**Background**
We sell a peg-block building range online, for children of five to seven. We need a buildable block puppy that moves by itself: the first motorised kit in the range. Parcels get dropped, and a toy that "does not work" on the first day comes back, often because a cell went in backwards.

**Goals**
- It travels forward on level indoor floors with its legs visibly moving, at one to two leg cycles a second on fresh cells. It needs no steering.
- It has a puppy's face, with something on the head that a child can pose.
- A child builds it without tools. Only the cells are behind a tool-operated closure.
- The kit costs us 9 euros ex works, without cells, and sells at about 35.

**Constraints**
- Volume: 50,000 kits a year.
- It must join our existing blocks: 8 mm socket pitch, 8 mm thickness, round 4.8 mm sockets, and edges 5.7 mm from the outer sockets. Pegs stand 3.8 mm out, 16 mm apart, alternating between opposite edges.
- Built, it is at most 220 mm long and 170 mm high, in any pose. Mass is at most 400 g with cells.
- Supply: 6 V from ordinary AA cells. A reversed cell must do no harm.
- A child may press on its back with 50 N, or hold the legs while it runs, which loads the leg axle with 0.135 N m. Neither may break it.
- It survives a 1 m drop onto a hard floor.
- It meets EN 71-1 and IEC 62115.
- The maker is an injection moulder with assembly benches. Moulds must open in a straight line, without slides, and the budget covers 30 of them. Bench work is limited to ten minutes a kit.

**Design reasoning**

**1. What the brief asks of the drive**

The puppy will weigh about 320 g with cells, or 3.1 N. The hard cases are legs held at 0.135 N m, 50 N on the back, and a drop. The mould budget and the price both call for few different pieces, used often.

**2. Two paddling forelegs and two free wheels**

Four driven legs look best, but they lift the whole puppy. With a foot 19 mm ahead of its axle, that takes 3.1 × 0.019 = 0.06 N m, more than one small motor gives continuously. Driven wheels with fixed legs would be easy, but the legs would not move.

So the forelegs turn all the way round and pull, and two rear wheels roll free. With the cells over the wheels, the feet carry only about 1 N. I estimate the peak need at 0.035 N m.

**3. One motor for both legs**

Two motors would add a second gearbox to a 9 euro kit. Instead one output on the left turns a ball gear. That gear drives a second one 32 mm ahead, on a 4 mm hexagon shaft that crosses the body and carries the right leg too.

The ball gears are acetal, with six 8 mm balls on a 16 mm radius. Neighbouring balls are therefore 16 mm apart, which is the peg spacing, and an ordinary 1 x 5 beam pegs on as a leg. At 0.135 N m the shaft sees 16 × 135 / (π × 4³) = 11 MPa.

The legs sweep across the driving gear. A 1 mm nylon washer on each side stands them clear of it by that amount.

**4. Ratio**

The size 130 motor runs at 10,000 rpm. A 10:20 crown stage, three of 10:26 and one of 10:28 give 1:98.4.

| Leg axle | Value |
|---|---|
| Needed, estimated peak | 0.035 N m |
| Given at 0.2 A | 0.13 A × 0.00506 N m/A × 98.4 × 0.6 = 0.039 N m |
| Given at stall, 0.52 A | 0.135 N m |
| Speed, free to 0.2 A | 100 to 71 rpm |

One 2.6 stage fewer would give 0.015 N m and, unloaded, over four turns a second.

At stall the last mesh carries 0.135 / 0.0084 = 16 N. On the pinion's teeth that is about 16 / (3.5 × 0.6 × 0.25) = 30 MPa, under half acetal's yield of about 65. There is no slip clutch, which leaves forced legs an open point (see below).

**5. A body made of ordinary blocks**

Seventeen blocks come from seven moulds. One 5 x 11 plate serves as both walls and the face. Walls of 15 sockets would add 32 mm and break the length limit. One more storey in the neck would add 19.4 mm and break the height limit with an ear turned up.

The blocks are ABS. Both faces are cored 3 mm deep, leaving a 2 mm web, a 1.1 mm rim and ringed sockets. Left solid between its sockets, a 5 x 11 plate would weigh 24 g. The blocks part on their middle plane, where the edge pegs lie, so no slides are needed.

Pegs are slightly oval, 4.88 x 4.7 mm (edge pegs have flats 4.4 mm apart), and spring the socket's ring instead of crushing it. At 3.8 mm long, two of them meet in one 8 mm socket.

Angle beams of 135 degrees carry the face at 45 degrees. Each ear sits on one peg, so a child can turn it.

**6. Cells across the body, over the wheels**

The box is 104 x 62 x 23 mm. Laid lengthwise it would have to start behind the upper neck beams, and its middle would lie over 20 mm behind the rear axle. Laid across, it lies 4.85 mm behind. Every millimetre there takes load off the pulling feet.

Two shoulders flank each plus contact and admit only a cell's nub, so a reversed cell makes no circuit. Low stops beside each minus contact take the cells' blow in a drop. Ribs in the lid stand 0.3 mm above the cells, so a pressed lid soon rests on them.

The lid hooks in at one end. Two captive M3 screws hold the other.

**7. Wheels clear of the gears**

Seen from the side, the 47 mm wheels overlap the motor's ball gear. A 7.6 mm collar on each wheel pin therefore holds the wheel about 2 mm outside it.

With 25 N on each wheel, 11.3 mm from the wall, the hollow peg sees 25 × 11.3 / 9.7 = 29 MPa. Acetal carries that, but a press over one wheel doubles it (see below). The polyethylene bush that keeps the wheel pulls off by fingernail.

**8. Lead and protection**

Two cores leave the gear case through a clamp, where they are pinched twice and cranked between. They coil loosely round the leg shaft and run back along the right wall to a keyed plug. A resettable fuse, holding 0.16 A and tripping by 0.37 A, and a slide switch sit on one board. The fuse is a chip of 3.2 x 1.6 mm, since the board leaves only 4.5 mm beside the switch. The end contacts are soldered straight into it, so the box has no loose wires.

**Making**
- Blocks, eye backs, nose, wheel hubs, battery tray and lid: ABS, injection moulded. The lid's screw wells are tapped in a jig.
- Leg shaft, ball gears, wheel pins, output gear, stepped gears and motor pinion: acetal, moulded. Crown gear: PA6, moulded.
- Gear case and cover: PP, moulded. Sleeves and wheel bushes: HDPE, moulded.
- Tyres: TPE, moulded. Eye domes: clear PC, moulded. Pupils: die-cut PP sheet.
- Contacts: stamped, nickel-plated spring steel. Board: FR4.
- Bought: motor, capacitor, switch, resettable fuse, plug and socket, washers, 2 x 28 mm steel pins, screws, M3 inserts, ribbon and cells.

**Assembly at the bench**
1. Press the pinion on the motor; solder on the capacitor and lead.
2. Press the pins into the gear case. Add the output gear, stepped gears, motor and crown gear. Grease the gears, and close the cover with three screws.
3. Solder the fuse, switch, socket and end contacts to the board.
4. Fit the inserts, bridge contacts, board and ribbon in the tray.
5. Glue the domes over their loose pupils; stretch the tyres on the hubs.

**Assembly at home**
1. Peg the gear motor to the left wall. Join the walls with the lower 3 x 11 plate and two beams.
2. Push the shaft through the walls and the coiled lead. Add washers, gears, sleeves, legs and wheels.
3. Stack the neck; add face, eyes, nose, brow and ears.
4. Load the cells and screw down the lid. Peg on the deck and the box, and plug in the lead.

For service, the box lifts off its four pegs, and the ribbon lifts out the cells.

**Check against the brief**

| Target | Verdict |
|---|---|
| Travels forward on level floors | To be tested: 0.039 N m against an estimated peak need of 0.035 |
| 1 to 2 leg cycles a second | Met by calculation: 1.2 to 1.7 |
| Face with something to pose | Met: each ear turns on its peg |
| Length 220 mm | Met: about 199 mm over the blocks with the chest raised, 205 mm over the lead's loop |
| Height 170 mm | Met: 121 mm standing, about 154 mm with an ear turned up and the chest raised |
| Mass 400 g | Met on the estimate of 320 g; to be weighed |
| Block fit, 6 V from AA cells | Met: 8 mm pitch and thickness, 4.8 mm sockets, 5.7 mm edges, 3.8 mm pegs 16 mm apart; 4 × 1.5 V |
| Build without tools | Met; only the lid needs a screwdriver |
| Reversed cell | Met by the shoulders; to be tested with several makes |
| Legs held, 0.135 N m | Teeth met by calculation, at 30 MPa of about 65; missed for the motor's heat (see below) |
| 50 N on the back | Missed by calculation, as the gear case's pegs let go: wheel pins and gear case need strengthening (see below), then a test |
| 1 m drop, EN 71-1, IEC 62115 | To be tested; finger pinch at the open ball gears, 0.135 / 0.016 = 8 N at stall, must be assessed |
| 30 moulds, no slides | Met: 25 |
| 50,000 kits a year | Not shown; cavities and cycle times to be worked out |
| Ten minutes of bench work | To be tested |
| 9 euros | Not costed; one motor, shared blocks and home assembly serve it |

Weak spots, open until release:
- Pressed in the middle of the box, behind the axle, the puppy rocks back about 18 degrees onto the end of its gear case. That end then takes about 38 N, 22.4 mm from the wall, or 0.85 N m. Three pegs gripping at 12 N each hold about 0.24 N m, so the case needs a rest under the rear beam.
- Pressed over one wheel, nearly all of the 50 N comes on one wheel pin. That is 50 × 11.3 / 9.7 = 58 MPa, close to acetal's yield, with a sharp corner at the collar besides. The pin needs a steel core in its bore, and must then be tested.
- With no clutch, a child who forces the legs round by hand can load the teeth above the 16 N of a stall. The output needs a clutch, or teeth shown to bear a child's twist.
- Lightly loaded feet climb only about 3 degrees, by estimate.
- The margin of rated torque over the peak need is thin. The fuse holds only 0.16 A, so the motor can give that torque for the peaks of each turn, not steadily. A walk's mean current must be measured against it.
- On rechargeable cells with a warm motor, the stall current may only just trip the fuse, and held legs would then go on heating the motor. At 4.8 V and 0.37 A, with 1.5 ohms outside the motor, that is 0.37 × (4.8 − 0.37 × 1.5) = 1.6 W. This need is missed: the motor must have a thermal cut-out before release, and the model does not have one. Its switching temperature has to come from a heat trial with the legs held. Its place has to be worked out too: the gear case leaves only 0.15 mm over the motor's flats, so it needs a pocket there, and a way for the cut-out's wires to the motor's tab and the clamp.
- The lead's coil lies round a turning shaft, so its wear needs a life test.

design.py (build123d, millimetres) builds the pieces and their assembly, and ends with product, the parts list, where each made piece names the folder of its shop programs. Part 1 of 2:

FILE: design.py
"""Motorised peg-block puppy: a gear motor turns two ball gears, which swing the forelegs round; the rear wheels roll free."""
from functools import cache
from math import acos, asin, atan2, copysign, cos, degrees, pi, radians, sin, sqrt, tan

from build123d import *


# Block system
PITCH = 8.0
THICK = 8.0
EDGE = 5.7  # from the outer sockets to the edge
CORNER, TIP_CORNER = 0.6, 1.1
RIM = 1.1
SOCKET, RING = 4.8, 7.2
WIDE_SOCKET, WIDE_RING = 7.6, 9.8
RECESS = 3.0  # both faces are cored out round the rings, down to a middle web
RIB, RIB_DROP = 2.4, 1.2  # ribs tie the rings together below their tops
LEAD_IN = 0.3
# A peg is smooth and slightly oval. Its land springs the free mouth of the ring 0.06 out of round, at about 20 MPa, and pulls out at 12 N or a little more.
# Nothing is crushed: 0.05 tighter the ring is still below yield, and 0.05 looser it still grips
GRIP, SLIP = 0.08, 0.1  # on the diameter: a push fit is this tight, and a face that only guides this loose
PEG, PEG_NARROW, PEG_LONG = SOCKET + GRIP, 4.7, 3.8
PEG_LAND, PEG_RELIEF = 1.6, 0.15  # beyond its land a peg narrows, and only guides
PEG_FLATS, PEG_TIP = 4.4, 0.5
PEG_POCKET_LONG, PEG_POCKET_WIDE, PEG_WEB = 1.8, 2.0, 1.2
DRAFT, FINE_DRAFT = 1.0, 0.55
BEND = 135  # between the arms of the angle beam
LONG_ARM, SHORT_ARM, ARM_START = 7, 5, 6.0  # sockets, and the first one's distance from the knee
TRIANGLE_SIDE = 4  # whole sockets along each short side

# Where the blocks sit: x to the puppy's left, y back from the walls' first sockets, z up from their lowest row
WALL_X, CHEEK_X, NECK_X = 3 * PITCH, 4 * PITCH, 2 * PITCH
WALL_LONG, WALL_ROWS = 11, 5
WALL_OUT, WALL_IN = WALL_X + THICK / 2, WALL_X - THICK / 2
WALL_MID_Y, WALL_END_Y = (WALL_LONG - 1) * PITCH / 2, (WALL_LONG - 1) * PITCH + EDGE
TOP_ROW_Z = (WALL_ROWS - 1) * PITCH
STOREY = EDGE + THICK / 2  # from a standing block's row to the middle of the block that lies on it
SHOULDER_Y, SHOULDER_Z = PITCH, TOP_ROW_Z + STOREY
CHEEK_Y, CHEEK_Z = -3 * PITCH - ARM_START, SHOULDER_Z + STOREY
COLLAR_Y, COLLAR_Z = 2 * PITCH, CHEEK_Z + STOREY
NECK_Y, NECK_Z = -ARM_START, COLLAR_Z + STOREY
RUMP_Y, TAIL_Y = 8 * PITCH, WALL_END_Y + THICK / 2
DECK_Y = TAIL_Y + PITCH
LEG_Y, MOTOR_Y, WHEEL_Y = PITCH, 5 * PITCH, 9 * PITCH
FACE_SLOPE = 180 - BEND
EYE_X, EYE_DOWN, NOSE_DOWN = 2 * PITCH, 3 * PITCH, 9 * PITCH  # down the face from its top row
EAR_X, LEFT_EAR_TURN, RIGHT_EAR_TURN = 2 * PITCH, 19, -8
LEG_LEAN, WHEEL_TURN, NOSE_TURN = 18, 25, 15

# Eyes and nose
EYE_D, EYE_STEM, EYE_FLOOR, EYE_RIM, EYE_RIM_HIGH = 21.0, 3.8, 1.3, 0.9, 0.9
DOME_D, DOME_HIGH, DOME_WALL = EYE_D - 2 * EYE_RIM - 0.2, 7.0, 1.2
DOME_SKIRT = 1.2
PUPIL_D, PUPIL_THICK = 12.5, 0.5
PUPIL_SAG = (DOME_D - PUPIL_D) / 2 - DOME_WALL  # loose: it lies against the dome's lower side
PEG_BORE = 2.4  # upright pegs are hollow
NOSE_D, NOSE_HIGH, NOSE_HEAD, NOSE_FOOT, NOSE_NECK = 10.5, 4.6, 2.0, 1.3, 4.2
NOSE_CROWN, NOSE_RING_D = 0.15, 7.6

# Ball gears, shaft and sleeves
BALLS, BALL_D, BALL_R = 6, 8.0, 2 * PITCH
GEAR_WIDE, GEAR_HUB, GEAR_ARM = 5.6, 10.0, 3.8
HEX, HEX_ROUND = 4.0, 4.55  # across the flats, and over the rounded corners that run in the sockets
HEX_MOUTH, SHAFT_LONG = 5.0, 113.0
HEX_GRIP = 0.02  # on three flats of a ball gear's bore
BALL_SOCKET = SOCKET + 0.01  # a ball's acetal ring is stiffer than a block's; at this size both hold a peg alike
END_PLAY = 0.15  # at each end of a shaft or a stack of gears
WASHER, WASHER_D, WASHER_HOLE = 1.0, 10.0, 5.3  # nylon M5, which stands the legs clear of the motor's ball gear
MOTOR_GEAR_X = WALL_OUT + END_PLAY + GEAR_WIDE / 2
LEG_GEAR_X = MOTOR_GEAR_X + WASHER
LEG_OFFSET = BALL_R * cos(pi / BALLS)
LEG_TURN, MOTOR_TURN = 180 / BALLS - LEG_LEAN, LEG_LEAN  # the two meshing gears stand half a tooth apart
SLEEVE_D, SLEEVE_LONG = 11.0, 7.6
SLEEVE_GRIP = 0.06  # polyethylene gives more than the blocks

# Wheels
TYRE_D, TYRE_WIDE, TYRE_SHOULDER = 47.0, 7.0, 0.8
TREADS, TREAD_GAP, TREAD_DEEP = 96, 0.7, 0.5
TYRE_STRETCH = 1.2  # the bore is moulded this much under the hub
HUB_D, HUB_WALL, HUB_HOLE = 38.0, 1.5, 4.0
HUB_FLANGE_D, HUB_FLANGE, HUB_RIB = 40.0, 1.2, 1.0
PLAY, FLOAT = 0.25, 0.2  # on the diameter of a journal, and at each end of it
JOURNAL = 4.0
PIN_PEG, PIN_COLLAR, PIN_COLLAR_D, PIN_BORE_DEEP = 7.4, 7.6, 7.0, 13.0
CROSS_ARM, CROSS_SPAN, CROSS_LONG = 1.4, 3.8, 2.6
BUSH_LONG, BUSH_NICK, BUSH_NICK_LONG = 3.4, 1.0, 2.4
BUSH_GRIP = 0.2  # on the tips of the cross
WHEEL_X = WALL_OUT + PIN_COLLAR + FLOAT

# Gear train: x along the case from the output, z across it from the motor's axis
MODULE, PRESSURE, SHIFT = 0.6, 20, 0.3
BACKLASH = 0.1  # taken off the pinions, whose teeth are the stronger
PINION_TEETH, CROWN_TEETH, STEP_TEETH, OUTPUT_TEETH = 10, 20, 26, 28
PINION_TIP_CUT = 0.05
PINION_WIDE, WHEEL_WIDE, OUTPUT_WIDE, GEAR_WEB, GEAR_RIM = 4.0, 3.0, 3.5, 1.5, 1.1
SHAFT_PRESS = 0.05  # of metal in a plastic bore: the pins are borne and trapped by both case halves, and the pinion holds 15 times the motor's stall torque
GEAR_PIN, GEAR_PIN_LONG, PIN_1_Z, PIN_2_Z = 2.0, 28.0, -6.6, -7.9
GEAR_BORE, GEAR_BOSS = GEAR_PIN + 0.2, 4.4
PIN_1_X = MODULE * (PINION_TEETH + OUTPUT_TEETH) / 2
PIN_2_X = PIN_1_X + MODULE * (PINION_TEETH + STEP_TEETH) / 2
# The crown lies on the cover's side of the motor's pinion, so that the teeth press it onto its own boss there.
# Seated on that boss they mesh 1.08 deep, with a contact ratio of 1.2 or more.
CROWN_D, CROWN_HUB_D, CROWN_DISC = 14.4, 7.6, 1.3
CROWN_ROOT_Z, CROWN_TIP_Z, CROWN_PINION_Z = -3.95, -2.65, 4.5
CROWN_SEAT_Z = CROWN_ROOT_Z - CROWN_DISC
CROWN_PINION_WIDE = 3.7  # shorter than the other pinions, so the gears on its pin keep their end float when the nylon swells
CROWN_RADII, CROWN_TIP_WIDE, CROWN_ROOT_WIDE = (5.8, 6.3, 7.0), (0.58, 0.53, 0.35), (1.2, 1.75, 1.95)  # a tooth's width at three radii
FIRST_Z, SECOND_Z, THIRD_Z, OUTPUT_Z = 5.0, 8.6, 12.1, 15.6
OUTPUT_JOURNAL, OUTPUT_TAIL, OUTPUT_TAIL_LONG, OUTPUT_STANDS_OUT = 4.6, 3.0, 4.0, 4.0
CROWN_RATIO, STEP_RATIO, OUTPUT_RATIO = CROWN_TEETH / PINION_TEETH, STEP_TEETH / PINION_TEETH, OUTPUT_TEETH / PINION_TEETH
RATIO = CROWN_RATIO * STEP_RATIO**3 * OUTPUT_RATIO
EFFICIENCY = 0.6

# Size 130 motor and its suppressor
MOTOR_D, MOTOR_FLATS, MOTOR_LONG, MOTOR_CAP = 20.1, 15.1, 25.0, 5.0
MOTOR_SHAFT, MOTOR_SHAFT_LONG, MOTOR_BOSS, MOTOR_BOSS_HIGH = 2.0, 9.0, 6.1, 1.6
CAP_BOSS, CAP_BOSS_HIGH = 10.0, 2.3  # on the end cap, as on the FA-130 outline
TAB_Y, TAB_LONG, TAB_WIDE, TAB_THICK = 6.6, 3.0, 2.0, 0.4
VOLTS, MOTOR_RPM, MOTOR_OHMS, FREE_AMPS, RATED_AMPS = 6, 10000, 10.0, 0.07, 0.2
SUPPLY_OHMS = 1.5  # cells, contacts and fuse
STALL_AMPS = VOLTS / (MOTOR_OHMS + SUPPLY_OHMS)
TORQUE_PER_AMP = (VOLTS - FREE_AMPS * MOTOR_OHMS) / (MOTOR_RPM * pi / 30)
MOTOR_X = PIN_2_X + 4.6 + MOTOR_SHAFT_LONG
CAPACITOR_D, CAPACITOR_THICK, CAPACITOR_LEAD = 4.5, 2.0, 0.5

# Gear case
CASE_FRONT, CASE_REAR, CASE_WIDE = -11.3, MOTOR_X + 38.0, 23.8
CASE_HIGH, HOOD_HIGH, CASE_WALL, CASE_CORNER, CASE_EDGE = 22.4, 9.3, 1.6, 3.0, 1.0
BULKHEAD_X, BULKHEAD = MOTOR_X - 0.15, 1.4
SADDLE_X, SADDLE_WIDE = MOTOR_X + MOTOR_LONG + 0.15, 12.3
VENTS, VENT_PITCH, VENT_WIDE, VENT_LONG = 4, 4.0, 2.0, 12.0  # over both flats of the motor's can
TONGUE, TONGUE_HIGH = 0.75, 1.0
CASE_PEGS = [(0, PITCH), (2 * PITCH, PITCH), (3 * PITCH, 0)]
CASE_SCREWS = [(MOTOR_X - 3.8, side * 7.9) for side in (1, -1)]
SCREW_BOSS, SCREW_PILOT, SCREW_CLEAR, CASE_SCREW_LONG = 4.8, 1.7, 2.5, 16.0
BEARING_D = WIDE_SOCKET - 0.2
LEAD_D, LEAD_PITCH, SHEATH_D, COIL_R = 1.5, 1.6, 3.6, 5.6
# Strain relief: each core is pinched in a rib and again in the rear wall, and is cranked between them beside a third screw
LEAD_HOLE, CLAMP_X, EXIT_Y = 1.2, MOTOR_X + 30.5, 3.6
CLAMP_SCREW = ((CLAMP_X + BULKHEAD + CASE_REAR - CASE_WALL) / 2, 0)

# Battery box: z up from its underside
BOX_LONG = 104.0  # it is centred on the body
BOX_WIDE, BOX_HIGH, BOX_SEAM = 62.0, 23.0, 13.5
BOX_ROUND, BOX_EDGE, BOX_WALL, LID_WALL = 6.0, 1.2, 1.6, 1.8
END_WIDE, END_HIGH, END_ROUND, SEAM_GAP = 57.6, 19.5, 2.5, 0.3  # the tray's ends rise into the lid
BOX_Y, BOX_Z = (RUMP_Y + TAIL_Y) / 2, SHOULDER_Z + THICK / 2
# One row of pegs in the rump beam and one in the deck: lifted by the box, the puppy pulls 5 N on a row that holds 24
BOX_PEGS = [(x * PITCH, y - BOX_Y) for x in (-2, 2) for y in (RUMP_Y, TAIL_Y)]
CELL_D, CELL_LONG, CELL_NUB, CELL_NUB_HIGH = 14.3, 50.3, 5.1, 1.2  # IEC LR6 (AA)
BAY_D, CELL_PITCH, CELL_Z = 14.5, 14.6, 9.5  # bays for the largest LR6
CELL_YS = [(k - 1.5) * CELL_PITCH for k in range(4)]
CRADLE_X, CRADLE_Z, BOX_RIB = 14.0, 6.3, 1.2
PARTITION_X, PARTITION, PARTITION_Z, GUIDE_HIGH = 27.6, 2.0, 20.5, 1.0
# Two shoulders flank each plus finger and stand 0.3 proud of it: a cell's nub (1 high or more) reaches it, its flat end (7 across or more) does not
PLUS_ENDS = [(1 if k % 2 else -1, y) for k, y in enumerate(CELL_YS)]  # which partition, and where along it
KEY_X, KEY_GAP, KEY_Z, KEY_RAMP = CELL_LONG / 2 - CELL_NUB_HIGH, 6.4, 17.0, 2.5
# Two low stops flank each minus finger and take the cell's blow when the box is dropped
STOP_X, STOP_GAP, STOP_Z, STOP_RAMP = CELL_LONG / 2 + 0.8, 7.0, CELL_Z + 1.0, 1.0
MARK_X, MARK_LONG, MARK_WIDE, MARK_HIGH = 19.5, 5.0, 1.0, 0.3  # plus and minus signs on the floor, as IEC 62115 asks
RIBBON_WIDE, RIBBON_THICK, RIBBON_TAIL = 10.0, 0.15, 18.0  # it lies under the cells and lifts them out

# The lid slides into two keepers at its right end and is screwed at its left, so all four corners are held
HOOK_YS, HOOK_WIDE, HOOK_THICK, HOOK_REACH, HOOK_RAMP = (-19.5, 19.5), 8.0, 1.6, 1.8, 0.6
KEEPER_X, KEEPER_Z, KEEPER_WINDOW = 4.0 - BOX_LONG / 2, END_HIGH - LID_WALL, 3.2  # its face, the underside of its roof, and the opening in the floor below
LID_SLIDE = HOOK_REACH + 2 * FLOAT
LID_SCREWS = [(42.0, side * 20.5) for side in (1, -1)]
LID_BOSS, LID_BOSS_Z, INSERT_D, INSERT_LONG = 8.0, 12.4, 4.0, 4.0  # M3 heat-set inserts
WELL_D, WELL_Z, WELL_FLOOR, LID_HOLE = 6.4, 18.6, 2.0, 3.4
# Captive screws: each is wound once through the tapped floor of its well, whose four turns of thread then hold it by the waist against over 100 N (toy rules ask 20).
# Undone, its thread spins free in the hole below that floor, clear of the tray
LID_THREAD, LID_SCREW_LONG, LID_THREAD_LONG, WAIST_D = 3.0, 10.0, 4.0, 2.2

# Cell contacts: y up from the partition's top, z from its face toward the cell
STRIP, STRIP_BEND = 0.2, 0.8
FINGER_WIDE, CONTACT_BACK, CONTACT_FLAT = 6.0, 6.0, 2.0
FINGER_DROP = PARTITION_Z - CELL_Z
FINGER_RISE = PARTITION_X - CELL_LONG / 2 - STRIP + 0.07  # to the corner before it is rounded
FINGER_TAIL, FINGER_TAIL_ANGLE = 1.2, 20  # a short lip, which clears the partition even when a reversed cell's nub presses the finger back
FINGER_PRELOAD, CLIP_PRELOAD = 5.4, 3  # degrees: each finger presses 0.85 mm and 2.3 N on its cell
BARB_HIGH, BARB_DROP, BARB_LONG = 0.45, 3.0, 2.4  # on both edges of a bridge's back leg; they bite into the guide ribs
BRIDGE_WIDE = CELL_PITCH + FINGER_WIDE
CRANK_DROP, CRANK = 3.4, 3.0  # an end contact's back leg is cranked away from the partition and stands on the board
TAG_WIDE, TAG_LONG, TAG_HOLE = 1.0, 3.0, 1.3  # its tag goes through the board
BRIDGES = [(1, -CELL_PITCH), (1, CELL_PITCH), (-1, 0)]  # which partition, and where along it
ENDS = [(-1, CELL_YS[0]), (-1, CELL_YS[-1])]  # plus, minus

# Switch board, in its own coordinates
BOARD_WIDE, BOARD_LONG, BOARD_THICK, BOARD_CORNER = 16.0, 52.0, 1.6, 1.0
BOARD_X, BOARD_Z = -39.0, 11.2
BOARD_SCREWS, BOARD_HOLE, BOARD_SCREW_LONG = [(-2.0, -20.0), (-2.0, 20.0)], 2.4, 9.5
SWITCH_AT, SOCKET_AT, FUSE_AT = (0.0, -8.0), (-6.6, 6.0), (5.0, -14.0)
PLUS_AT, MINUS_AT = [(-PARTITION_X - PARTITION - STRIP / 2 - CRANK - BOARD_X, y) for _, y in ENDS]
SWITCH_LONG, SWITCH_WIDE, SWITCH_HIGH = 12.7, 6.9, 8.0
LEVER_LONG, LEVER_WIDE, LEVER_HIGH, LEVER_TRAVEL = 4.0, 3.0, 4.0, 4.0
SWITCH_PIN_PITCH, SWITCH_PIN, SWITCH_HOLE = 4.7, 1.2, 1.6
FUSE_LONG, FUSE_WIDE, FUSE_HIGH = 3.2, 1.6, 0.6  # 1206 chip, which fits between the switch and the board's edge
PH_PITCH, PH_PIN, PH_HOLE = 2.0, 0.5, 0.75  # JST PH, two poles
PH_WIDE, PH_HIGH, PH_BACK, PH_MOUTH, PH_WALL, PH_DEEP = 5.9, 4.8, 1.35, 6.25, 0.55, 4.8
PLUG_LONG, PLUG_KEY = 6.9, 1.0
PORT_WIDE = PH_WIDE + 0.7

UP = (Align.CENTER, Align.CENTER, Align.MIN)
DOWN = (Align.CENTER, Align.CENTER, Align.MAX)


def polar(r, angle):
    return r * cos(radians(angle)), r * sin(radians(angle))


def lean(high, draft=DRAFT):
    return high * tan(radians(draft))


def turned(*outline):
    """The solid of revolution about z of an outline of (r, z) corners."""
    with BuildPart() as body:
        with BuildSketch(Plane.XZ):
            Polygon(*outline, align=None)
        revolve(axis=Axis.Z)
    return body.part


def bore(d, z0, z1, draft=0.0):
    """The room of a through hole with a lead-in at each end; it is d across at z1, and widens toward z0 by the draft."""
    r, foot = d / 2, d / 2 + lean(z1 - z0, draft)
    return turned((0, z0), (foot + LEAD_IN, z0), (foot, z0 + LEAD_IN), (r, z1 - LEAD_IN), (r + LEAD_IN, z1), (0, z1))


def socket_room(d, thick=THICK):
    """The room of a block's socket: two drafted core pins meet in the middle, and each is d across half way down."""
    r, mouth = d / 2, thick / 2
    half = [(r + lean(mouth / 2 - LEAD_IN, FINE_DRAFT), mouth - LEAD_IN), (r + LEAD_IN, mouth), (0, mouth)]
    return turned(*[(x, -z) for x, z in half[::-1]], (r - lean(mouth / 2, FINE_DRAFT), 0), *half)


def post(d, tip, root, draft=FINE_DRAFT):
    """A drafted boss or core pin, d across at its tip."""
    return turned((0, tip), (d / 2, tip), (d / 2 + lean(abs(root - tip), draft), root), (0, root))


def oval_peg(root, tip):
    """A smooth peg along z, widest along y: a land without draft, a taper and a lead-in."""
    guide = tip - PEG_TIP - PEG_LAND
    with BuildPart() as peg:
        with BuildSketch(Plane.XY.offset(root)):
            SlotOverall(PEG, PEG_NARROW, rotation=90)
        extrude(amount=PEG_LAND - root)
        extrude(peg.faces().sort_by(Axis.Z)[-1], guide, taper=degrees(atan2(PEG_RELIEF / 2, guide)))
        extrude(peg.faces().sort_by(Axis.Z)[-1], PEG_TIP, taper=45)
    return peg.part


def slab(x0, x1, y0, y1, z, high, corner=0.0, draft=DRAFT):
    """A block that has its sizes at z and narrows from there, upward or downward."""
    with BuildPart() as body:
        with BuildSketch(Plane(((x0 + x1) / 2, (y0 + y1) / 2, z), x_dir=(1, 0, 0), z_dir=(0, 0, high))) as plan:
            Rectangle(x1 - x0, y1 - y0)
            if corner:
                fillet(plan.vertices(), corner)
        extrude(amount=abs(high), taper=draft)
    return body.part


# ---------------------------------------------------------------- blocks


@cache
def edge_peg():
    """A peg along +x from a block's edge, with a pocket in each flat."""
    with BuildPart() as peg:
        add(oval_peg(-RIM / 2, PEG_LONG), rotation=(0, 90, 0))
        Box(3 * PEG_LONG, 2 * PEG, PEG_FLATS, mode=Mode.INTERSECT)
        for side in (1, -1):
            add(slab(0, PEG_POCKET_LONG, -PEG_POCKET_WIDE / 2, PEG_POCKET_WIDE / 2, side * PEG_FLATS / 2, side * (PEG_WEB - PEG_FLATS) / 2), mode=Mode.SUBTRACT)
    return peg.part


@cache
def upright_peg():
    """A hollow peg along +z from a face."""
    with BuildPart() as peg:
        add(oval_peg(0, PEG_LONG))
        add(post(PEG_BORE, 0, PEG_LONG, DRAFT), mode=Mode.SUBTRACT)
    return peg.part


def peg_block(outline, sockets, wide, ribs, pegs, blind=(), corner=CORNER):
    """A rim, a middle web, and ringed sockets tied by ribs on both faces.
    Sockets are (x, y), ribs (x, y, angle, length) and pegs (x, y, angle); blind rings have no through hole."""
    half, rib_top = THICK / 2, THICK / 2 - RIB_DROP
    with BuildPart() as body:
        with BuildSketch() as plan:
            Polygon(*outline, align=None)
            fillet(plan.vertices(), corner)
        extrude(amount=half, both=True, taper=DRAFT)
    with BuildPart() as recesses:
        with BuildSketch(Plane.XY.offset(half)):
            Polygon(*outline, align=None)
            offset(amount=-RIM, kind=Kind.INTERSECTION)
        extrude(amount=-RECESS, taper=DRAFT)
        mirror(about=Plane.XY)
    with BuildPart() as lattice:
        with BuildSketch():
            for x, y, angle, long in ribs:
                with Locations((x, y)):
                    Rectangle(long, RIB, rotation=angle)
        extrude(amount=rib_top, both=True)
        for spots, d in (([*sockets, *blind], RING), (wide, WIDE_RING)):
            if spots:
                with Locations(*spots):
                    add(turned((0, -half), (d / 2, -half), (d / 2 + lean(half), 0), (d / 2, half), (0, half)))
        if blind:
            with Locations(*blind):
                add(socket_room(SOCKET), mode=Mode.SUBTRACT)
    with BuildPart() as block:
        add(body.part)
        add(recesses.part - lattice.part, mode=Mode.SUBTRACT)
        with Locations(*[Location((x, y, 0), angle) for x, y, angle in pegs]):
            add(edge_peg())
        for spots, d in ((sockets, SOCKET), (wide, WIDE_SOCKET)):
            if spots:
                with Locations(*spots):
                    add(socket_room(d), mode=Mode.SUBTRACT)
    return block.part


def half_size(count):
    return (count - 1) * PITCH / 2 + EDGE


def plate(columns, rows, wide=()):
    """A rectangular block. The +x and +y edges have a peg at each odd socket, the others at each even one."""
    xs, ys = ([(k - (n - 1) / 2) * PITCH for k in range(n)] for n in (columns, rows))
    a, b = half_size(columns), half_size(rows)
    wide = [(i * PITCH, j * PITCH) for i, j in wide]
    sockets = [(x, y) for x in xs for y in ys if (x, y) not in wide]
    ribs = [(0, y, 0, 2 * a) for y in ys] + [(x, 0, 90, 2 * b) for x in xs]
    pegs = [(x, b, 90) for x in xs[::2]] + [(x, -b, 270) for x in xs[1::2]] + [(a, y, 0) for y in ys[::2]] + [(-a, y, 180) for y in ys[1::2] or ys]
    return peg_block([(-a, -b), (a, -b), (a, b), (-a, b)], sockets, wide, ribs, pegs)


def make_plate_5x11():
    return plate(WALL_LONG, WALL_ROWS, wide=[(-5, 0), (5, 0), (0, -2), (0, 2)])


def make_plate_3x11():
    return plate(11, 3, wide=[(0, 0)])


def make_plate_3x5():
    return plate(5, 3)  # the deck under the battery box


def make_beam_1x11():
    return plate(11, 1, wide=[(0, 0)])


def make_beam_1x5():
    return plate(5, 1)


def arm_end(count):
    return ARM_START + (count - 1) * PITCH + EDGE


def make_angle_beam():
    """The knee is the origin and the long arm lies along +x. Odd pegs stand on the outer edge, even ones on the inner."""
    sockets, wide, ribs, pegs, ends = [], [], [], [], []
    for count, angle, inner in ((LONG_ARM, 0, 1), (SHORT_ARM, BEND, -1)):

        def on_arm(along, across):
            return tuple(Vector(along, across).rotate(Axis.Z, angle))[:2]

        for k in range(count):
            along, side = ARM_START + k * PITCH, inner if k % 2 else -inner
            (wide if k == count // 2 else sockets).append(on_arm(along, 0))
            ribs.append((*on_arm(along, 0), angle + 90, 2 * EDGE))
            pegs.append((*on_arm(along, side * EDGE), angle + 90 * side))
        ribs.append((*on_arm((arm_end(count) - RIB / 4) / 2, 0), angle, arm_end(count) + RIB / 4))
        pegs.append((*on_arm(arm_end(count), 0), angle))
        ends.append([on_arm(arm_end(count), -EDGE), on_arm(arm_end(count), EDGE)])
    mitre = EDGE / sin(radians(BEND / 2))
    return peg_block([*ends[0], polar(mitre, BEND / 2), *ends[1], polar(-mitre, BEND / 2)], sockets, wide, ribs, pegs)


def make_triangle_plate():
    """Half of a 5 x 5 plate, with its corner socket at the origin; the long side runs through five half rings."""
    n = TRIANGLE_SIDE
    tip, middle = n * PITCH + EDGE, n * PITCH / 2
    sockets = [(i * PITCH, j * PITCH) for i in range(n) for j in range(n - i)]
    blind = [(i * PITCH, (n - i) * PITCH) for i in range(n + 1)]
    ribs = [rib for k in range(n + 1) for rib in ((middle, k * PITCH, 0, tip + EDGE), (k * PITCH, middle, 90, tip + EDGE))]
    pegs = [(i * PITCH, -EDGE, 270) for i in range(0, n + 1, 2)] + [(-EDGE, j * PITCH, 180) for j in range(1, n, 2)]
    pegs += [(middle + dx, middle + dy, 45) for dx, dy in (polar(k * PITCH, 135) for k in (-2, 0, 2))]
    return peg_block([(-EDGE, -EDGE), (tip, -EDGE), (-EDGE, tip)], sockets, [], ribs, pegs, blind, TIP_CORNER)


# ---------------------------------------------------------------- eyes and nose

EYE_BED = EYE_STEM + EYE_FLOOR


def make_eye_back():
    r, top = EYE_D / 2, EYE_BED + EYE_RIM_HIGH
    with BuildPart() as back:
        with BuildSketch(Plane.XZ) as section:
            Polygon((0, EYE_STEM), (PEG_BORE / 2 - lean(EYE_STEM), EYE_STEM), (PEG_BORE / 2, 0), (RING / 2 - lean(EYE_STEM), 0), (RING / 2, EYE_STEM), (r, EYE_STEM),
                    (r, top), (r - EYE_RIM, top), (r - EYE_RIM, EYE_BED), (0, EYE_BED), align=None)
            fillet(section.vertices().group_by(Axis.X)[-1].sort_by(Axis.Y)[0], EYE_RIM)
        revolve(axis=Axis.Z)
        add(upright_peg(), rotation=(180, 0, 0))
    return back.part


def dome_body(inset):
    r, top = DOME_D / 2 - inset, DOME_HIGH - inset
    rise = top - DOME_SKIRT
    with BuildPart() as body:
        with BuildSketch(Plane.XZ):
            with BuildLine():
                RadiusArc((0, top), (r, DOME_SKIRT), (r * r + rise * rise) / (2 * rise))
                Polyline((0, top), (0, 0), (r, 0), (r, DOME_SKIRT))
            make_face()
        revolve(axis=Axis.Z)
    return body.part


def make_eye_dome():
    with BuildPart() as dome:
        add(dome_body(0))
        add(dome_body(DOME_WALL), mode=Mode.SUBTRACT)
    return dome.part


def make_pupil():
    with BuildPart() as pupil:
        Cylinder(PUPIL_D / 2, PUPIL_THICK, align=UP)
    return pupil.part


def make_nose():
    """A stud with two flanges along -x from its peg; it is moulded lying down, so its faces are slightly crowned."""
    r, neck, ring, under = NOSE_D / 2, NOSE_NECK / 2, NOSE_RING_D / 2, NOSE_HIGH - NOSE_HEAD
    with BuildPart() as nose:
        with BuildSketch() as section:
            Polygon((0, 0), (0, neck), (-NOSE_CROWN, r), (NOSE_CROWN - NOSE_FOOT, r), (-NOSE_FOOT, neck), (-under, neck), (-under - NOSE_CROWN, r),
                    (2 * NOSE_CROWN - NOSE_HIGH, r), (NOSE_CROWN - NOSE_HIGH, ring), (2 * NOSE_CROWN - NOSE_HIGH, ring - NOSE_CROWN), (-NOSE_HIGH, 0), align=None)
            fillet(section.vertices().group_by(Axis.Y)[-1], LEAD_IN)
        revolve(axis=Axis.X)
        add(edge_peg())
    return nose.part


# ---------------------------------------------------------------- leg drive


def hex_bore(wide, grip):
    """The room for a push fit on the hexagon shaft, centred on z = 0, with a lead-in at each end. Every second flat grips, on its whole width."""
    with BuildPart() as room:
        with BuildSketch():
            RegularPolygon((HEX + SLIP) / 2, 6, major_radius=False)
            RegularPolygon((HEX - grip) / 2, 3, major_radius=False, rotation=30, mode=Mode.INTERSECT)
        extrude(amount=wide / 2, both=True)
        for side in (1, -1):
            add(turned((0, side * wide / 2), (HEX_MOUTH / 2, side * wide / 2), (0, side * (wide - HEX_MOUTH) / 2)))
    return room.part


def hex_bar(z0, z1, chamfered=(), draft=0.0):
    """Hexagon shaft with rounded corners, at size at z0; chamfered lists the ends (0, -1) that have a lead-in."""
    with BuildPart() as bar:
        add(post(HEX_ROUND - 2 * lean(z1 - z0, draft), z1, z0, draft))
        if chamfered:
            chamfer([bar.edges().filter_by(GeomType.CIRCLE).sort_by(Axis.Z)[k] for k in chamfered], PEG_TIP)
        with BuildSketch(Plane.XY.offset(z0)):
            RegularPolygon(HEX / 2, 6, major_radius=False)
        extrude(amount=z1 - z0, taper=draft, mode=Mode.INTERSECT)
    return bar.part


def make_ball_gear():
    """Six arms end in balls that mesh with another such gear; each ball has a socket."""
    with BuildPart() as gear:
        with BuildSketch():
            Circle(GEAR_HUB / 2)
        extrude(amount=GEAR_WIDE / 2, both=True, taper=DRAFT)
        with PolarLocations(BALL_R / 2, BALLS):
            Cylinder(GEAR_ARM / 2, BALL_R, rotation=(0, 90, 0))
        with PolarLocations(BALL_R, BALLS):
            Sphere(BALL_D / 2)
        Box(3 * BALL_R, 3 * BALL_R, GEAR_WIDE, mode=Mode.INTERSECT)
        with PolarLocations(BALL_R, BALLS):
            add(socket_room(BALL_SOCKET, GEAR_WIDE), mode=Mode.SUBTRACT)
        add(hex_bore(GEAR_WIDE, HEX_GRIP), mode=Mode.SUBTRACT)
    return gear.part


def make_leg_shaft():
    with BuildPart() as shaft:
        add(hex_bar(-SHAFT_LONG / 2, SHAFT_LONG / 2, (0, -1)), rotation=(90, 0, 0))
    return shaft.part


def make_sleeve():
    with BuildPart() as sleeve:
        with BuildSketch():
            Circle(SLEEVE_D / 2)
        extrude(amount=SLEEVE_LONG / 2, both=True, taper=DRAFT)
        ends = sleeve.edges().filter_by(GeomType.CIRCLE).sort_by(Axis.Z)
        fillet([ends[0], ends[-1]], PEG_TIP)
        add(hex_bore(SLEEVE_LONG, SLEEVE_GRIP), mode=Mode.SUBTRACT)
    return sleeve.part


def make_washer():
    with BuildPart() as washer:
        Cylinder(WASHER_D / 2, WASHER, align=UP)
        Cylinder(WASHER_HOLE / 2, WASHER, align=UP, mode=Mode.SUBTRACT)
    return washer.part


# ---------------------------------------------------------------- wheels

PIN_SEAT = PIN_COLLAR + TYRE_WIDE + 2 * FLOAT


def make_wheel_hub():
    """A flat outer face with four holes; the inner side, at z = 0, is cored out and ribbed."""
    r, floor = HUB_D / 2, TYRE_WIDE - HUB_WALL
    with BuildPart() as hub:
        add(turned((0, floor), (r - HUB_WALL - lean(floor), floor), (r - HUB_WALL, 0), (HUB_FLANGE_D / 2, 0), (HUB_FLANGE_D / 2, HUB_FLANGE), (r, HUB_FLANGE),
                   (r - lean(TYRE_WIDE - HUB_FLANGE - LEAD_IN), TYRE_WIDE - LEAD_IN), (r - PEG_TIP, TYRE_WIDE), (0, TYRE_WIDE)))
        add(post(JOURNAL + PLAY + 2 * HUB_WALL, 0, floor, DRAFT))
        with PolarLocations(0, 4):
            add(slab(JOURNAL / 2 + PLAY, r - HUB_WALL / 2, -HUB_RIB / 2 - lean(floor), HUB_RIB / 2 + lean(floor), floor, HUB_FLANGE - floor))
        with GridLocations(2 * PITCH, 2 * PITCH, 2, 2):
            add(post(HUB_HOLE + 2 * RIM, HUB_FLANGE, floor, DRAFT))
            add(post(HUB_HOLE, TYRE_WIDE, 0), mode=Mode.SUBTRACT)
        add(bore(JOURNAL + PLAY - lean(TYRE_WIDE, FINE_DRAFT), 0, TYRE_WIDE, FINE_DRAFT), mode=Mode.SUBTRACT)
    return hub.part


def make_tyre():
    r, seat, wide = TYRE_D / 2, (HUB_D - TYRE_STRETCH) / 2, TYRE_WIDE - LEAD_IN / 2
    with BuildPart() as tyre:
        with BuildSketch(Plane.XZ) as section:
            Polygon((HUB_FLANGE_D / 2 + FLOAT, 0), (r, 0), (r, wide), (seat, wide), (seat + lean(wide), HUB_FLANGE), (HUB_FLANGE_D / 2 + FLOAT, HUB_FLANGE), align=None)
            fillet(section.vertices().group_by(Axis.X)[-1], TYRE_SHOULDER)
        revolve(axis=Axis.Z)
        with BuildSketch():
            with PolarLocations(r, TREADS, start_angle=180 / TREADS):
                Rectangle(2 * TREAD_DEEP, TREAD_GAP)
        extrude(amount=wide, mode=Mode.SUBTRACT)
    return tyre.part


def cross(arm, span):
    with BuildSketch() as section:
        Rectangle(span, arm)
        Rectangle(arm, span)
    return section.sketch


def make_wheel_pin():
    """A long peg for the wall, a collar that spaces the wheel off the gears, a journal, and a cross for the bush."""
    collar, taper = PIN_COLLAR_D / 2, lean(TYRE_WIDE / 2, FINE_DRAFT)
    with BuildPart() as end:
        extrude(cross(CROSS_ARM, JOURNAL), CROSS_LONG)
        add(turned((0, 0), (CROSS_SPAN / 2, 0), (CROSS_SPAN / 2, CROSS_LONG - PEG_TIP), (CROSS_SPAN / 2 - PEG_TIP, CROSS_LONG), (0, CROSS_LONG)), mode=Mode.INTERSECT)
    with BuildPart() as pin:
        add(turned((0, PIN_SEAT), (0, 0), (collar + lean(PIN_COLLAR), 0), (collar, PIN_COLLAR), (JOURNAL / 2 + taper, PIN_COLLAR), (JOURNAL / 2 - taper, PIN_SEAT)))
        add(oval_peg(0, PIN_PEG), rotation=(180, 0, 0))
        with Locations((0, 0, PIN_SEAT)):
            add(end.part)
        add(post(PEG_BORE, PIN_BORE_DEEP - PIN_PEG, -PIN_PEG), mode=Mode.SUBTRACT)
    return pin.part


def bush_nicks():
    """Four nicks for a fingernail in the rim of a bush; they stop short of its outer face."""
    with BuildPart() as nicks:
        with PolarLocations(SLEEVE_D / 2, 4, start_angle=45):
            Box(BUSH_NICK, BUSH_NICK, BUSH_NICK_LONG, align=UP)
    return nicks.part


def make_wheel_bush():
    with BuildPart() as bush:
        with BuildSketch():
            Circle(SLEEVE_D / 2)
        extrude(amount=BUSH_LONG, taper=DRAFT)
        fillet(bush.edges().group_by(Axis.Z)[-1], PEG_TIP)
        extrude(cross(CROSS_ARM, CROSS_SPAN - BUSH_GRIP), BUSH_LONG, mode=Mode.SUBTRACT)
        add(bush_nicks(), mode=Mode.SUBTRACT)
    return bush.part


# ---------------------------------------------------------------- gear motor


def root_radius(teeth, shift):
    return MODULE * (teeth / 2 - 1.25 + shift)


def involute(teeth, shift, first, thinned=0.0, tip_cut=0.0):
    """Outline of a spur gear, with the middle of one tooth at the angle first."""
    alpha, pitch = radians(PRESSURE), MODULE * teeth / 2
    base, root, tip = pitch * cos(alpha), root_radius(teeth, shift), pitch + MODULE * (1 + shift) - tip_cut
    thick = MODULE * (pi / 2 + 2 * shift * tan(alpha)) - thinned
    foot = max(base, root)

    def flank(r, middle, side):
        roll = acos(min(1, base / r))
        return polar(r, middle + side * degrees(thick / (2 * pitch) + tan(alpha) - alpha - tan(roll) + roll))

    with BuildSketch() as outline:
        with BuildLine():
            for k in range(teeth):
                middle = first + k * 360 / teeth
                for side in (-1, 1):
                    ThreePointArc(*[flank(r, middle, side) for r in (foot, (foot + tip) / 2, tip)])
                    if root < foot:
                        Line(flank(root, middle, side), flank(foot, middle, side))
                Line(flank(tip, middle, -1), flank(tip, middle, 1))
                Line(flank(root, middle, 1), flank(root, middle + 360 / teeth, -1))
        make_face()
    return outline.sketch


def pinion_teeth(z):
    return involute(PINION_TEETH, SHIFT, 0, BACKLASH, PINION_TIP_CUT).moved(Pos(Z=z))


def toothed_wheel(teeth, wide, hub):
    """A wheel on z = 0 with a gap on +x, cored from below to a web."""
    with BuildPart() as wheel:
        extrude(involute(teeth, -SHIFT, 180 / teeth), wide, dir=(0, 0, 1))
        with BuildSketch():
            Circle(root_radius(teeth, -SHIFT) - GEAR_RIM)
            Circle(hub / 2, mode=Mode.SUBTRACT)
        extrude(amount=wide - GEAR_WEB, mode=Mode.SUBTRACT)
    return wheel.part


def make_motor_pinion():
    with BuildPart() as pinion:
        extrude(pinion_teeth(0), PINION_WIDE, dir=(0, 0, 1))
        add(bore(MOTOR_SHAFT - SHAFT_PRESS, 0, PINION_WIDE), mode=Mode.SUBTRACT)
    return pinion.part


def make_crown_gear():
    """A disc with face teeth, whose back takes the thrust, and a long hub that ends in a pinion; z is measured from the motor's axis."""
    with BuildPart() as tooth:
        for z, widths in ((CROWN_ROOT_Z, CROWN_ROOT_WIDE), (CROWN_TIP_Z, CROWN_TIP_WIDE)):
            flank = [(r, wide / 2) for r, wide in zip(CROWN_RADII, widths)]
            with BuildSketch(Plane.XY.offset(z)):
                Polygon(*[(r, -y) for r, y in flank], *flank[::-1], align=None)
        loft(ruled=True)
    with BuildPart() as gear:
        with Locations((0, 0, CROWN_SEAT_Z)):
            Cylinder(CROWN_D / 2, CROWN_DISC, align=UP)
        with PolarLocations(0, CROWN_TEETH, start_angle=180 / CROWN_TEETH):
            add(tooth.part)
        add(post(CROWN_HUB_D, CROWN_PINION_Z, CROWN_ROOT_Z))
        extrude(pinion_teeth(CROWN_PINION_Z), CROWN_PINION_WIDE, dir=(0, 0, 1))
        add(bore(GEAR_BORE, CROWN_SEAT_Z, CROWN_PINION_Z + CROWN_PINION_WIDE), mode=Mode.SUBTRACT)
    return gear.part


def make_stepped_gear():
    with BuildPart() as gear:
        add(toothed_wheel(STEP_TEETH, WHEEL_WIDE, GEAR_BOSS))
        extrude(pinion_teeth(WHEEL_WIDE), PINION_WIDE, dir=(0, 0, 1))
        add(bore(GEAR_BORE, 0, WHEEL_WIDE + PINION_WIDE), mode=Mode.SUBTRACT)
    return gear.part


CASE_X = WALL_IN - CASE_HIGH  # the motor's axis, across the body
OUTPUT_SHOULDER = MOTOR_GEAR_X - GEAR_WIDE / 2 - CASE_X


def make_output_gear():
    """The last wheel, moulded with its two journals and the hexagon for the ball gear; z is measured from the motor's axis."""
    tail, r, seat_end = OUTPUT_TAIL / 2, JOURNAL / 2, OUTPUT_SHOULDER + GEAR_WIDE - 2 * PEG_TIP
    with BuildPart() as gear:
        with Locations((0, 0, OUTPUT_Z)):
            add(toothed_wheel(OUTPUT_TEETH, OUTPUT_WIDE, JOURNAL))
        add(turned((0, -OUTPUT_TAIL_LONG), (tail - LEAD_IN, -OUTPUT_TAIL_LONG), (tail, LEAD_IN - OUTPUT_TAIL_LONG), (tail + lean(OUTPUT_TAIL_LONG, FINE_DRAFT), 0), (r - lean(OUTPUT_Z, FINE_DRAFT), 0), (r, OUTPUT_Z), (0, OUTPUT_Z)))
        add(post(OUTPUT_JOURNAL, OUTPUT_SHOULDER, OUTPUT_Z + OUTPUT_WIDE))
        add(hex_bar(OUTPUT_SHOULDER, seat_end))  # the seat grips, so it has no draft
        add(hex_bar(seat_end, OUTPUT_SHOULDER + GEAR_WIDE + OUTPUT_STANDS_OUT, (-1,), DRAFT))
    return gear.part


def case_outline(inset, x0, x1, z, high):
    return slab(x0, x1, inset - CASE_WIDE / 2, CASE_WIDE / 2 - inset, z, high, max(CASE_CORNER - inset, 0))


def case_body(inset, side, tower):
    """The outside of a case half, or a smaller body inside it. Side 1 rises from the parting, -1 hangs from it."""
    with BuildPart() as body:
        add(case_outline(inset, CASE_FRONT + inset, CASE_REAR - inset, 0, side * (HOOD_HIGH - inset)))
        if tower:
            add(case_outline(inset, CASE_FRONT + inset, BULKHEAD_X - inset, 0, CASE_HIGH - inset))
    return body.part


def lead_holes():
    with BuildPart() as holes:
        for x, y in ((CLAMP_X + BULKHEAD / 2, TAB_Y), (CASE_REAR - CASE_WALL / 2, EXIT_Y)):
            with Locations((x, y, 0), (x, -y, 0)):
                Cylinder(LEAD_HOLE / 2, 2 * CASE_WALL, rotation=(0, 90, 0))
    return holes.part


def case_half(side, tower):
    """What both halves have: the shell, the motor's bulkhead, saddle and vents, the screw bosses and the clamp for the lead."""
    floor, deep = side * (HOOD_HIGH - CASE_WALL / 2), side * ((CASE_HIGH if tower else HOOD_HIGH) - CASE_WALL / 2)
    spread, reach = lean(abs(floor)), CASE_WIDE / 2 - CASE_WALL * 0.7
    with BuildPart() as half:
        add(case_body(0, side, tower))
        fillet(half.faces().sort_by(Axis.Z)[-1 if side > 0 else 0].edges(), CASE_EDGE)
        add(case_body(CASE_WALL, side, tower), mode=Mode.SUBTRACT)
        add(slab(BULKHEAD_X - BULKHEAD - spread, BULKHEAD_X + spread, -reach - spread, reach + spread, floor, -floor))
        add(slab(SADDLE_X - spread, SADDLE_X + BULKHEAD + spread, -SADDLE_WIDE / 2, SADDLE_WIDE / 2, floor, -floor))
        for x, d in ((BULKHEAD_X - BULKHEAD / 2, MOTOR_BOSS), (SADDLE_X + BULKHEAD / 2, CAP_BOSS)):
            with Locations((x, 0, 0)):
                Cylinder((d + SLIP) / 2, 2 * BULKHEAD, rotation=(0, 90, 0), mode=Mode.SUBTRACT)
        with BuildSketch():
            with Locations((MOTOR_X + (MOTOR_LONG - MOTOR_CAP) / 2, 0)):
                with GridLocations(VENT_PITCH, 0, VENTS, 1):
                    SlotOverall(VENT_LONG, VENT_WIDE, rotation=90)
        extrude(amount=side * HOOD_HIGH, mode=Mode.SUBTRACT)
        add(slab(CLAMP_X - spread, CLAMP_X + BULKHEAD + spread, -reach - spread, reach + spread, floor, -floor))
        add(slab(CLAMP_X + BULKHEAD / 2, CASE_REAR - CASE_WALL / 2, -SCREW_BOSS / 2 - spread, SCREW_BOSS / 2 + spread, floor, -floor))
        for x, y in CASE_SCREWS:
            with Locations((x, y, 0)):
                add(post(SCREW_BOSS, 0, deep))
            root = SCREW_BOSS / 2 + lean(abs(deep), FINE_DRAFT) - 0.2
            for x0, inner in ((x - root, abs(y)), (x, abs(y) - root)):  # tied to the side wall and to the bulkhead
                add(slab(x0, BULKHEAD_X - BULKHEAD / 2, *sorted((copysign(inner, y), copysign(reach, y))), deep, -deep, draft=FINE_DRAFT))
        add(lead_holes(), mode=Mode.SUBTRACT)
    return half.part


def tongue(play=0.0):
    """The step along the front and the sides that locates the cover in the case, or, with play, its groove."""
    with BuildPart() as step:
        with BuildSketch():
            for inset, mode in ((CASE_WALL - TONGUE - play / 3, Mode.ADD), (CASE_WALL + play, Mode.SUBTRACT)):
                with Locations(((CASE_FRONT + CASE_REAR) / 2, 0)):
                    RectangleRounded(CASE_REAR - CASE_FRONT - 2 * inset, CASE_WIDE - 2 * inset, CASE_CORNER - inset, mode=mode)
            with Locations((CASE_REAR, 0)):
                Rectangle(3 * CASE_CORNER - 2 * play, 2 * CASE_WIDE, mode=Mode.SUBTRACT)
        extrude(amount=TONGUE_HIGH + play)
    return step.part


PILOT_DEEP = CASE_SCREW_LONG - HOOD_HIGH + 1.5
STEP_LONG = WHEEL_WIDE + PINION_WIDE


def make_gear_case():
    """The deep half, which is pegged to the left wall."""
    ceiling = CASE_HIGH - CASE_WALL
    with BuildPart() as case:
        add(case_half(1, True))
        add(tongue(END_PLAY), mode=Mode.SUBTRACT)
        add(post(BEARING_D, OUTPUT_Z + OUTPUT_WIDE + END_PLAY, ceiling))
        add(post(BEARING_D - 2 * lean(PEG_LONG), CASE_HIGH + PEG_LONG, CASE_HIGH, DRAFT))
        journal = OUTPUT_JOURNAL + 2 * lean(OUTPUT_SHOULDER - CASE_HIGH - PEG_LONG, FINE_DRAFT)
        add(bore(journal + PLAY, OUTPUT_Z + OUTPUT_WIDE + END_PLAY, CASE_HIGH + PEG_LONG, FINE_DRAFT), mode=Mode.SUBTRACT)
        for x, z, pin_z in ((PIN_1_X, THIRD_Z, PIN_1_Z), (PIN_2_X, SECOND_Z, PIN_2_Z)):
            seat, top, r = z + STEP_LONG + END_PLAY, pin_z + GEAR_PIN_LONG, (GEAR_PIN - SHAFT_PRESS) / 2
            with Locations((x, 0, 0)):
                add(post(GEAR_BOSS, seat, ceiling))
                add(turned((0, seat), (r + LEAD_IN, seat), (r, seat + LEAD_IN), (r, top), (0, top)), mode=Mode.SUBTRACT)
        with Locations(*[(x, y, CASE_HIGH) for x, y in CASE_PEGS]):
            add(upright_peg())
        with Locations(*CASE_SCREWS, CLAMP_SCREW):
            add(post(SCREW_PILOT - lean(PILOT_DEEP, FINE_DRAFT), PILOT_DEEP, 0), mode=Mode.SUBTRACT)
        with Locations(*CASE_SCREWS):
            add(post(SCREW_CLEAR, PILOT_DEEP + 1, CASE_HIGH), mode=Mode.SUBTRACT)
    return case.part


def make_gear_cover():
    floor = CASE_WALL - HOOD_HIGH
    with BuildPart() as cover:
        add(case_half(-1, False))
        add(tongue())
        for x, seat, d, bottom in ((0, -END_PLAY, OUTPUT_TAIL + PLAY - 0.07, floor), (PIN_1_X, FIRST_Z - END_PLAY, GEAR_PIN + 0.02, PIN_1_Z - FLOAT), (PIN_2_X, CROWN_SEAT_Z, GEAR_PIN + 0.02, PIN_2_Z - FLOAT)):
            with Locations((x, 0, 0)):
                add(post(GEAR_BOSS + d - GEAR_PIN, seat, floor))
                mouth = d / 2 + lean(seat - bottom, FINE_DRAFT)
                add(turned((0, seat), (mouth + LEAD_IN, seat), (mouth, seat - LEAD_IN), (d / 2, bottom), (0, bottom)), mode=Mode.SUBTRACT)
        with Locations(*CASE_SCREWS, CLAMP_SCREW):
            add(post(SCREW_CLEAR, 0, -HOOD_HIGH), mode=Mode.SUBTRACT)
    return cover.part


def make_motor():
    with BuildPart() as motor:
        for inset, top, long in ((0, 0, MOTOR_LONG - MOTOR_CAP), (1, MOTOR_CAP - MOTOR_LONG, MOTOR_CAP)):  # steel can, plastic end cap
            with BuildSketch(Plane.XY.offset(top)):
                Circle((MOTOR_D - inset) / 2)
                Rectangle(2 * MOTOR_D, MOTOR_FLATS - inset, mode=Mode.INTERSECT)
            extrude(amount=-long)
        fillet(motor.faces().sort_by(Axis.Z)[-1].edges(), 0.9)
        Cylinder(MOTOR_BOSS / 2, MOTOR_BOSS_HIGH, align=UP)
        Cylinder(MOTOR_SHAFT / 2 + 0.02, 2 * MOTOR_BOSS_HIGH + 2, mode=Mode.SUBTRACT)
        with Locations((0, 0, -MOTOR_LONG)):
            Cylinder(CAP_BOSS / 2, CAP_BOSS_HIGH, align=DOWN)
        with Locations((-TAB_Y, 0, -MOTOR_LONG), (TAB_Y, 0, -MOTOR_LONG)):
            Box(TAB_THICK, TAB_WIDE, TAB_LONG, align=DOWN)
    return motor.part


def make_motor_shaft():
    with BuildPart() as shaft:
        with Locations((0, 0, MOTOR_SHAFT_LONG)):
            Cylinder(MOTOR_SHAFT / 2, MOTOR_SHAFT_LONG + MOTOR_BOSS_HIGH + 0.9, align=DOWN)
        chamfer(shaft.edges().group_by(Axis.Z)[-1], 0.2)
    return shaft.part


def make_capacitor():
    with BuildPart() as capacitor:
        with Locations((0, 0, CAPACITOR_LEAD / 2)):
            Cylinder(CAPACITOR_D / 2, CAPACITOR_THICK, align=DOWN)
        fillet(capacitor.edges().filter_by(GeomType.CIRCLE), CAPACITOR_LEAD / 3)
        Cylinder(CAPACITOR_LEAD / 2, 2 * TAB_Y - TAB_THICK, rotation=(0, 90, 0))
    return capacitor.part


def make_gear_pin():
    with BuildPart() as pin:
        Cylinder(GEAR_PIN / 2, GEAR_PIN_LONG, align=UP)
        chamfer(pin.edges().filter_by(GeomType.CIRCLE), 0.2)
    return pin.part


def pan_screw(d, long, point, tip_d, head_d, head_high):
    """A pan head screw with a cross recess; the head bears on z = 0."""
    with BuildPart() as screw:
        add(turned((0, -long), (tip_d / 2, -long), (d / 2, point - long), (d / 2, 0), (head_d / 2, 0), (head_d / 2, head_high), (0, head_high)))
        fillet(screw.edges().group_by(Axis.Z)[-1], head_high / 2)
        extrude(cross(d / 4, d).moved(Pos(Z=head_high)), -head_high * 0.6, mode=Mode.SUBTRACT)
    return screw.part


def make_case_screw():
    return pan_screw(2.2, CASE_SCREW_LONG, 1.8, 0.4, 4.2, 1.8)


def make_board_screw():
    return pan_screw(2.2, BOARD_SCREW_LONG, 1.8, 0.4, 4.2, 1.8)


def make_lid_screw():
    r, waist, thread_top = LID_THREAD / 2, WAIST_D / 2, LID_THREAD_LONG - LID_SCREW_LONG
    with BuildPart() as screw:
        add(pan_screw(LID_THREAD, LID_SCREW_LONG, 0.35, 2.3, 5.6, 2.4))
        add(turned((waist, 0), (waist, thread_top), (r, thread_top), (r, 0)), mode=Mode.SUBTRACT)
    return screw.part


# ---------------------------------------------------------------- battery box

BOARD_TOP = BOARD_Z + BOARD_THICK

PORT_Y, PORT_Z = SOCKET_AT[1], BOARD_TOP - FLOAT
SLOT_X, SLOT_Y = BOARD_X + SWITCH_AT[0], SWITCH_AT[1]


def box_shell(inset, z):
    """The box's outside from the seam to its underside or its top at z."""
    a, b, way = BOX_LONG / 2 - inset, BOX_WIDE / 2 - inset, 1 if z > BOX_SEAM else -1
    with BuildPart() as body:
        add(slab(-a, a, -b, b, BOX_SEAM, z - way * inset - BOX_SEAM))
        fillet(body.edges().filter_by(Axis.X).group_by(Axis.Z)[-1 if way > 0 else 0], BOX_ROUND - inset)
        if not inset:
            ends = body.faces().sort_by(Axis.X)
            fillet([e for face in (ends[0], ends[-1]) for e in face.edges() if abs(e.center().Z - BOX_SEAM) > 0.1], BOX_EDGE)
    return body.part


def raised_end(grow, x0, x1):
    """The tray's end wall above the seam, or, grown, the notch for it in the lid."""
    with BuildPart() as end:
        add(slab(x0, x1, -END_WIDE / 2 - grow, END_WIDE / 2 + grow, BOX_SEAM, END_HIGH + grow - BOX_SEAM))
        fillet(end.edges().filter_by(Axis.X).group_by(Axis.Z)[-1], END_ROUND + grow)
    return end.part


def port():
    """The notch for the motor lead's socket in the right end of the tray."""
    flare = lean(BOX_HIGH - PORT_Z)
    return slab(-BOX_LONG / 2 - 2 * BOX_WALL, -BOX_LONG / 2 + 2 * BOX_WALL, PORT_Y - PORT_WIDE / 2 - flare, PORT_Y + PORT_WIDE / 2 + flare, BOX_HIGH, PORT_Z - BOX_HIGH)


def shoulders(x, gap, top, ramp):
    """The two ribs that flank a finger, on the +x partition, with a ramp that leads the cell in."""
    floor = BOX_WALL / 2
    with BuildPart() as ribs:
        add(slab(x, PARTITION_X + PARTITION / 2, gap / 2, gap / 2 + BOX_RIB + lean(top), floor, top - floor, draft=FINE_DRAFT))
        chamfer(ribs.edges().group_by(Axis.Z)[-1].sort_by(Axis.X)[0], ramp)
        mirror(about=Plane.XZ)
    return ribs.part


def keeper_rooms():
    """The rooms under the keepers' roofs, which open through the tray's floor."""
    x, b = LID_WALL - BOX_LONG / 2, HOOK_WIDE / 2 + FLOAT + lean(KEEPER_Z, FINE_DRAFT)
    return [slab(x, x + KEEPER_WINDOW, y - b, y + b, 0, KEEPER_Z, draft=FINE_DRAFT) for y in HOOK_YS]


def make_battery_tray():
    floor = BOX_WALL / 2
    flare = lean(PARTITION_Z - floor, FINE_DRAFT)
    with BuildPart() as fittings:
        for side in (1, -1):
            x0, x1 = sorted((side * (PARTITION_X - flare), side * (PARTITION_X + PARTITION + flare)))
            add(slab(x0, x1, -BOX_WIDE / 2, BOX_WIDE / 2, floor, PARTITION_Z - floor, draft=FINE_DRAFT))
            add(slab(side * CRADLE_X - BOX_RIB / 2, side * CRADLE_X + BOX_RIB / 2, -BOX_WIDE / 2, BOX_WIDE / 2, floor, CRADLE_Z - floor))
        fillet(fittings.edges().filter_by(Axis.Y).group_by(Axis.Z)[-1], STRIP_BEND)
        with Locations(*[(0, y, CELL_Z + (BAY_D - CELL_D) / 2) for y in CELL_YS]):
            Cylinder(BAY_D / 2, 2 * (CRADLE_X + BOX_RIB), rotation=(0, 90, 0), mode=Mode.SUBTRACT)
        for side, y in BRIDGES:  # a guide rib on each side of each bridge
            x0, x1 = sorted((side * (PARTITION_X + PARTITION / 2), side * (PARTITION_X + PARTITION + GUIDE_HIGH)))
            for way in (1, -1):
                middle = y + way * (BRIDGE_WIDE / 2 + FLOAT + BOX_RIB / 2)
                add(slab(x0, x1, middle - BOX_RIB / 2 - flare, middle + BOX_RIB / 2 + flare, floor, PARTITION_Z - STRIP_BEND - 1 - floor, draft=FINE_DRAFT))
        with Locations(*[Location((0, y, 0), 90 - 90 * side) for side, y in PLUS_ENDS]):
            add(shoulders(KEY_X, KEY_GAP, KEY_Z, KEY_RAMP))
            add(shoulders(STOP_X, STOP_GAP, STOP_Z, STOP_RAMP), rotation=(0, 0, 180))
        with BuildSketch(Plane.XY.offset(floor)):
            with GridLocations(2 * MARK_X, CELL_PITCH, 2, len(CELL_YS)):
                Rectangle(MARK_WIDE, MARK_LONG)
            with Locations(*[(side * MARK_X, y) for side, y in PLUS_ENDS]):
                Rectangle(MARK_LONG, MARK_WIDE)
        extrude(amount=BOX_WALL + MARK_HIGH - floor)
        with Locations(*LID_SCREWS):
            add(post(LID_BOSS, LID_BOSS_Z, floor))
        with Locations(*[(BOARD_X + x, y) for x, y in BOARD_SCREWS]):
            add(post(SCREW_BOSS, BOARD_Z, floor))
    with BuildPart() as envelope:
        add(box_shell(BOX_WALL / 2, 0))
        add(box_shell(LID_WALL + SEAM_GAP, BOX_HIGH + SEAM_GAP))
    with BuildPart() as tray:
        add(box_shell(0, 0))
        add(box_shell(BOX_WALL, 0), mode=Mode.SUBTRACT)
        add(fittings.part & envelope.part)
        add(raised_end(0, BOX_LONG / 2 - BOX_WALL, BOX_LONG / 2))
        add(raised_end(0, -BOX_LONG / 2, BOX_WALL - BOX_LONG / 2))
        add(port(), mode=Mode.SUBTRACT)
        for y in HOOK_YS:
            b = HOOK_WIDE / 2 + FLOAT + BOX_RIB + flare
            add(slab(BOX_WALL / 2 - BOX_LONG / 2, KEEPER_X + flare, y - b, y + b, floor, END_HIGH - floor, draft=FINE_DRAFT))
        add(keeper_rooms(), mode=Mode.SUBTRACT)
        with Locations(*LID_SCREWS):
            seat, r = LID_BOSS_Z - INSERT_LONG, (INSERT_D - SHAFT_PRESS) / 2
            add(turned((0, LID_BOSS_Z), (r, LID_BOSS_Z), (r, seat), (LID_HOLE / 2, seat), (LID_HOLE / 2 - lean(seat), BOX_WALL), (0, BOX_WALL)), mode=Mode.SUBTRACT)
        with Locations(*[(BOARD_X + x, y) for x, y in BOARD_SCREWS]):
            add(post(SCREW_PILOT - lean(BOARD_Z, FINE_DRAFT), BOX_WALL + 0.5, BOARD_Z), mode=Mode.SUBTRACT)
        with Locations(*BOX_PEGS):
            add(upright_peg(), rotation=(180, 0, 0))
    return tray.part


def lid_notches():
    """Where the tray's ends stand in the lid."""
    return [raised_end(SEAM_GAP, *sorted((side * (BOX_LONG / 2 - 2 * LID_WALL), side * (BOX_LONG / 2 + 2 * LID_WALL)))) for side in (1, -1)]


def lid_slot():
    """For the switch's lever, with room for the lid to slide off its keepers."""
    a, b = (LEVER_WIDE + 1) / 2, (LEVER_LONG + LEVER_TRAVEL + 1) / 2
    return slab(SLOT_X - a - LID_SLIDE, SLOT_X + a, SLOT_Y - b, SLOT_Y + b, BOX_HIGH, -LID_WALL, PEG_TIP)


HOOK_TOP = KEEPER_Z - SLIP
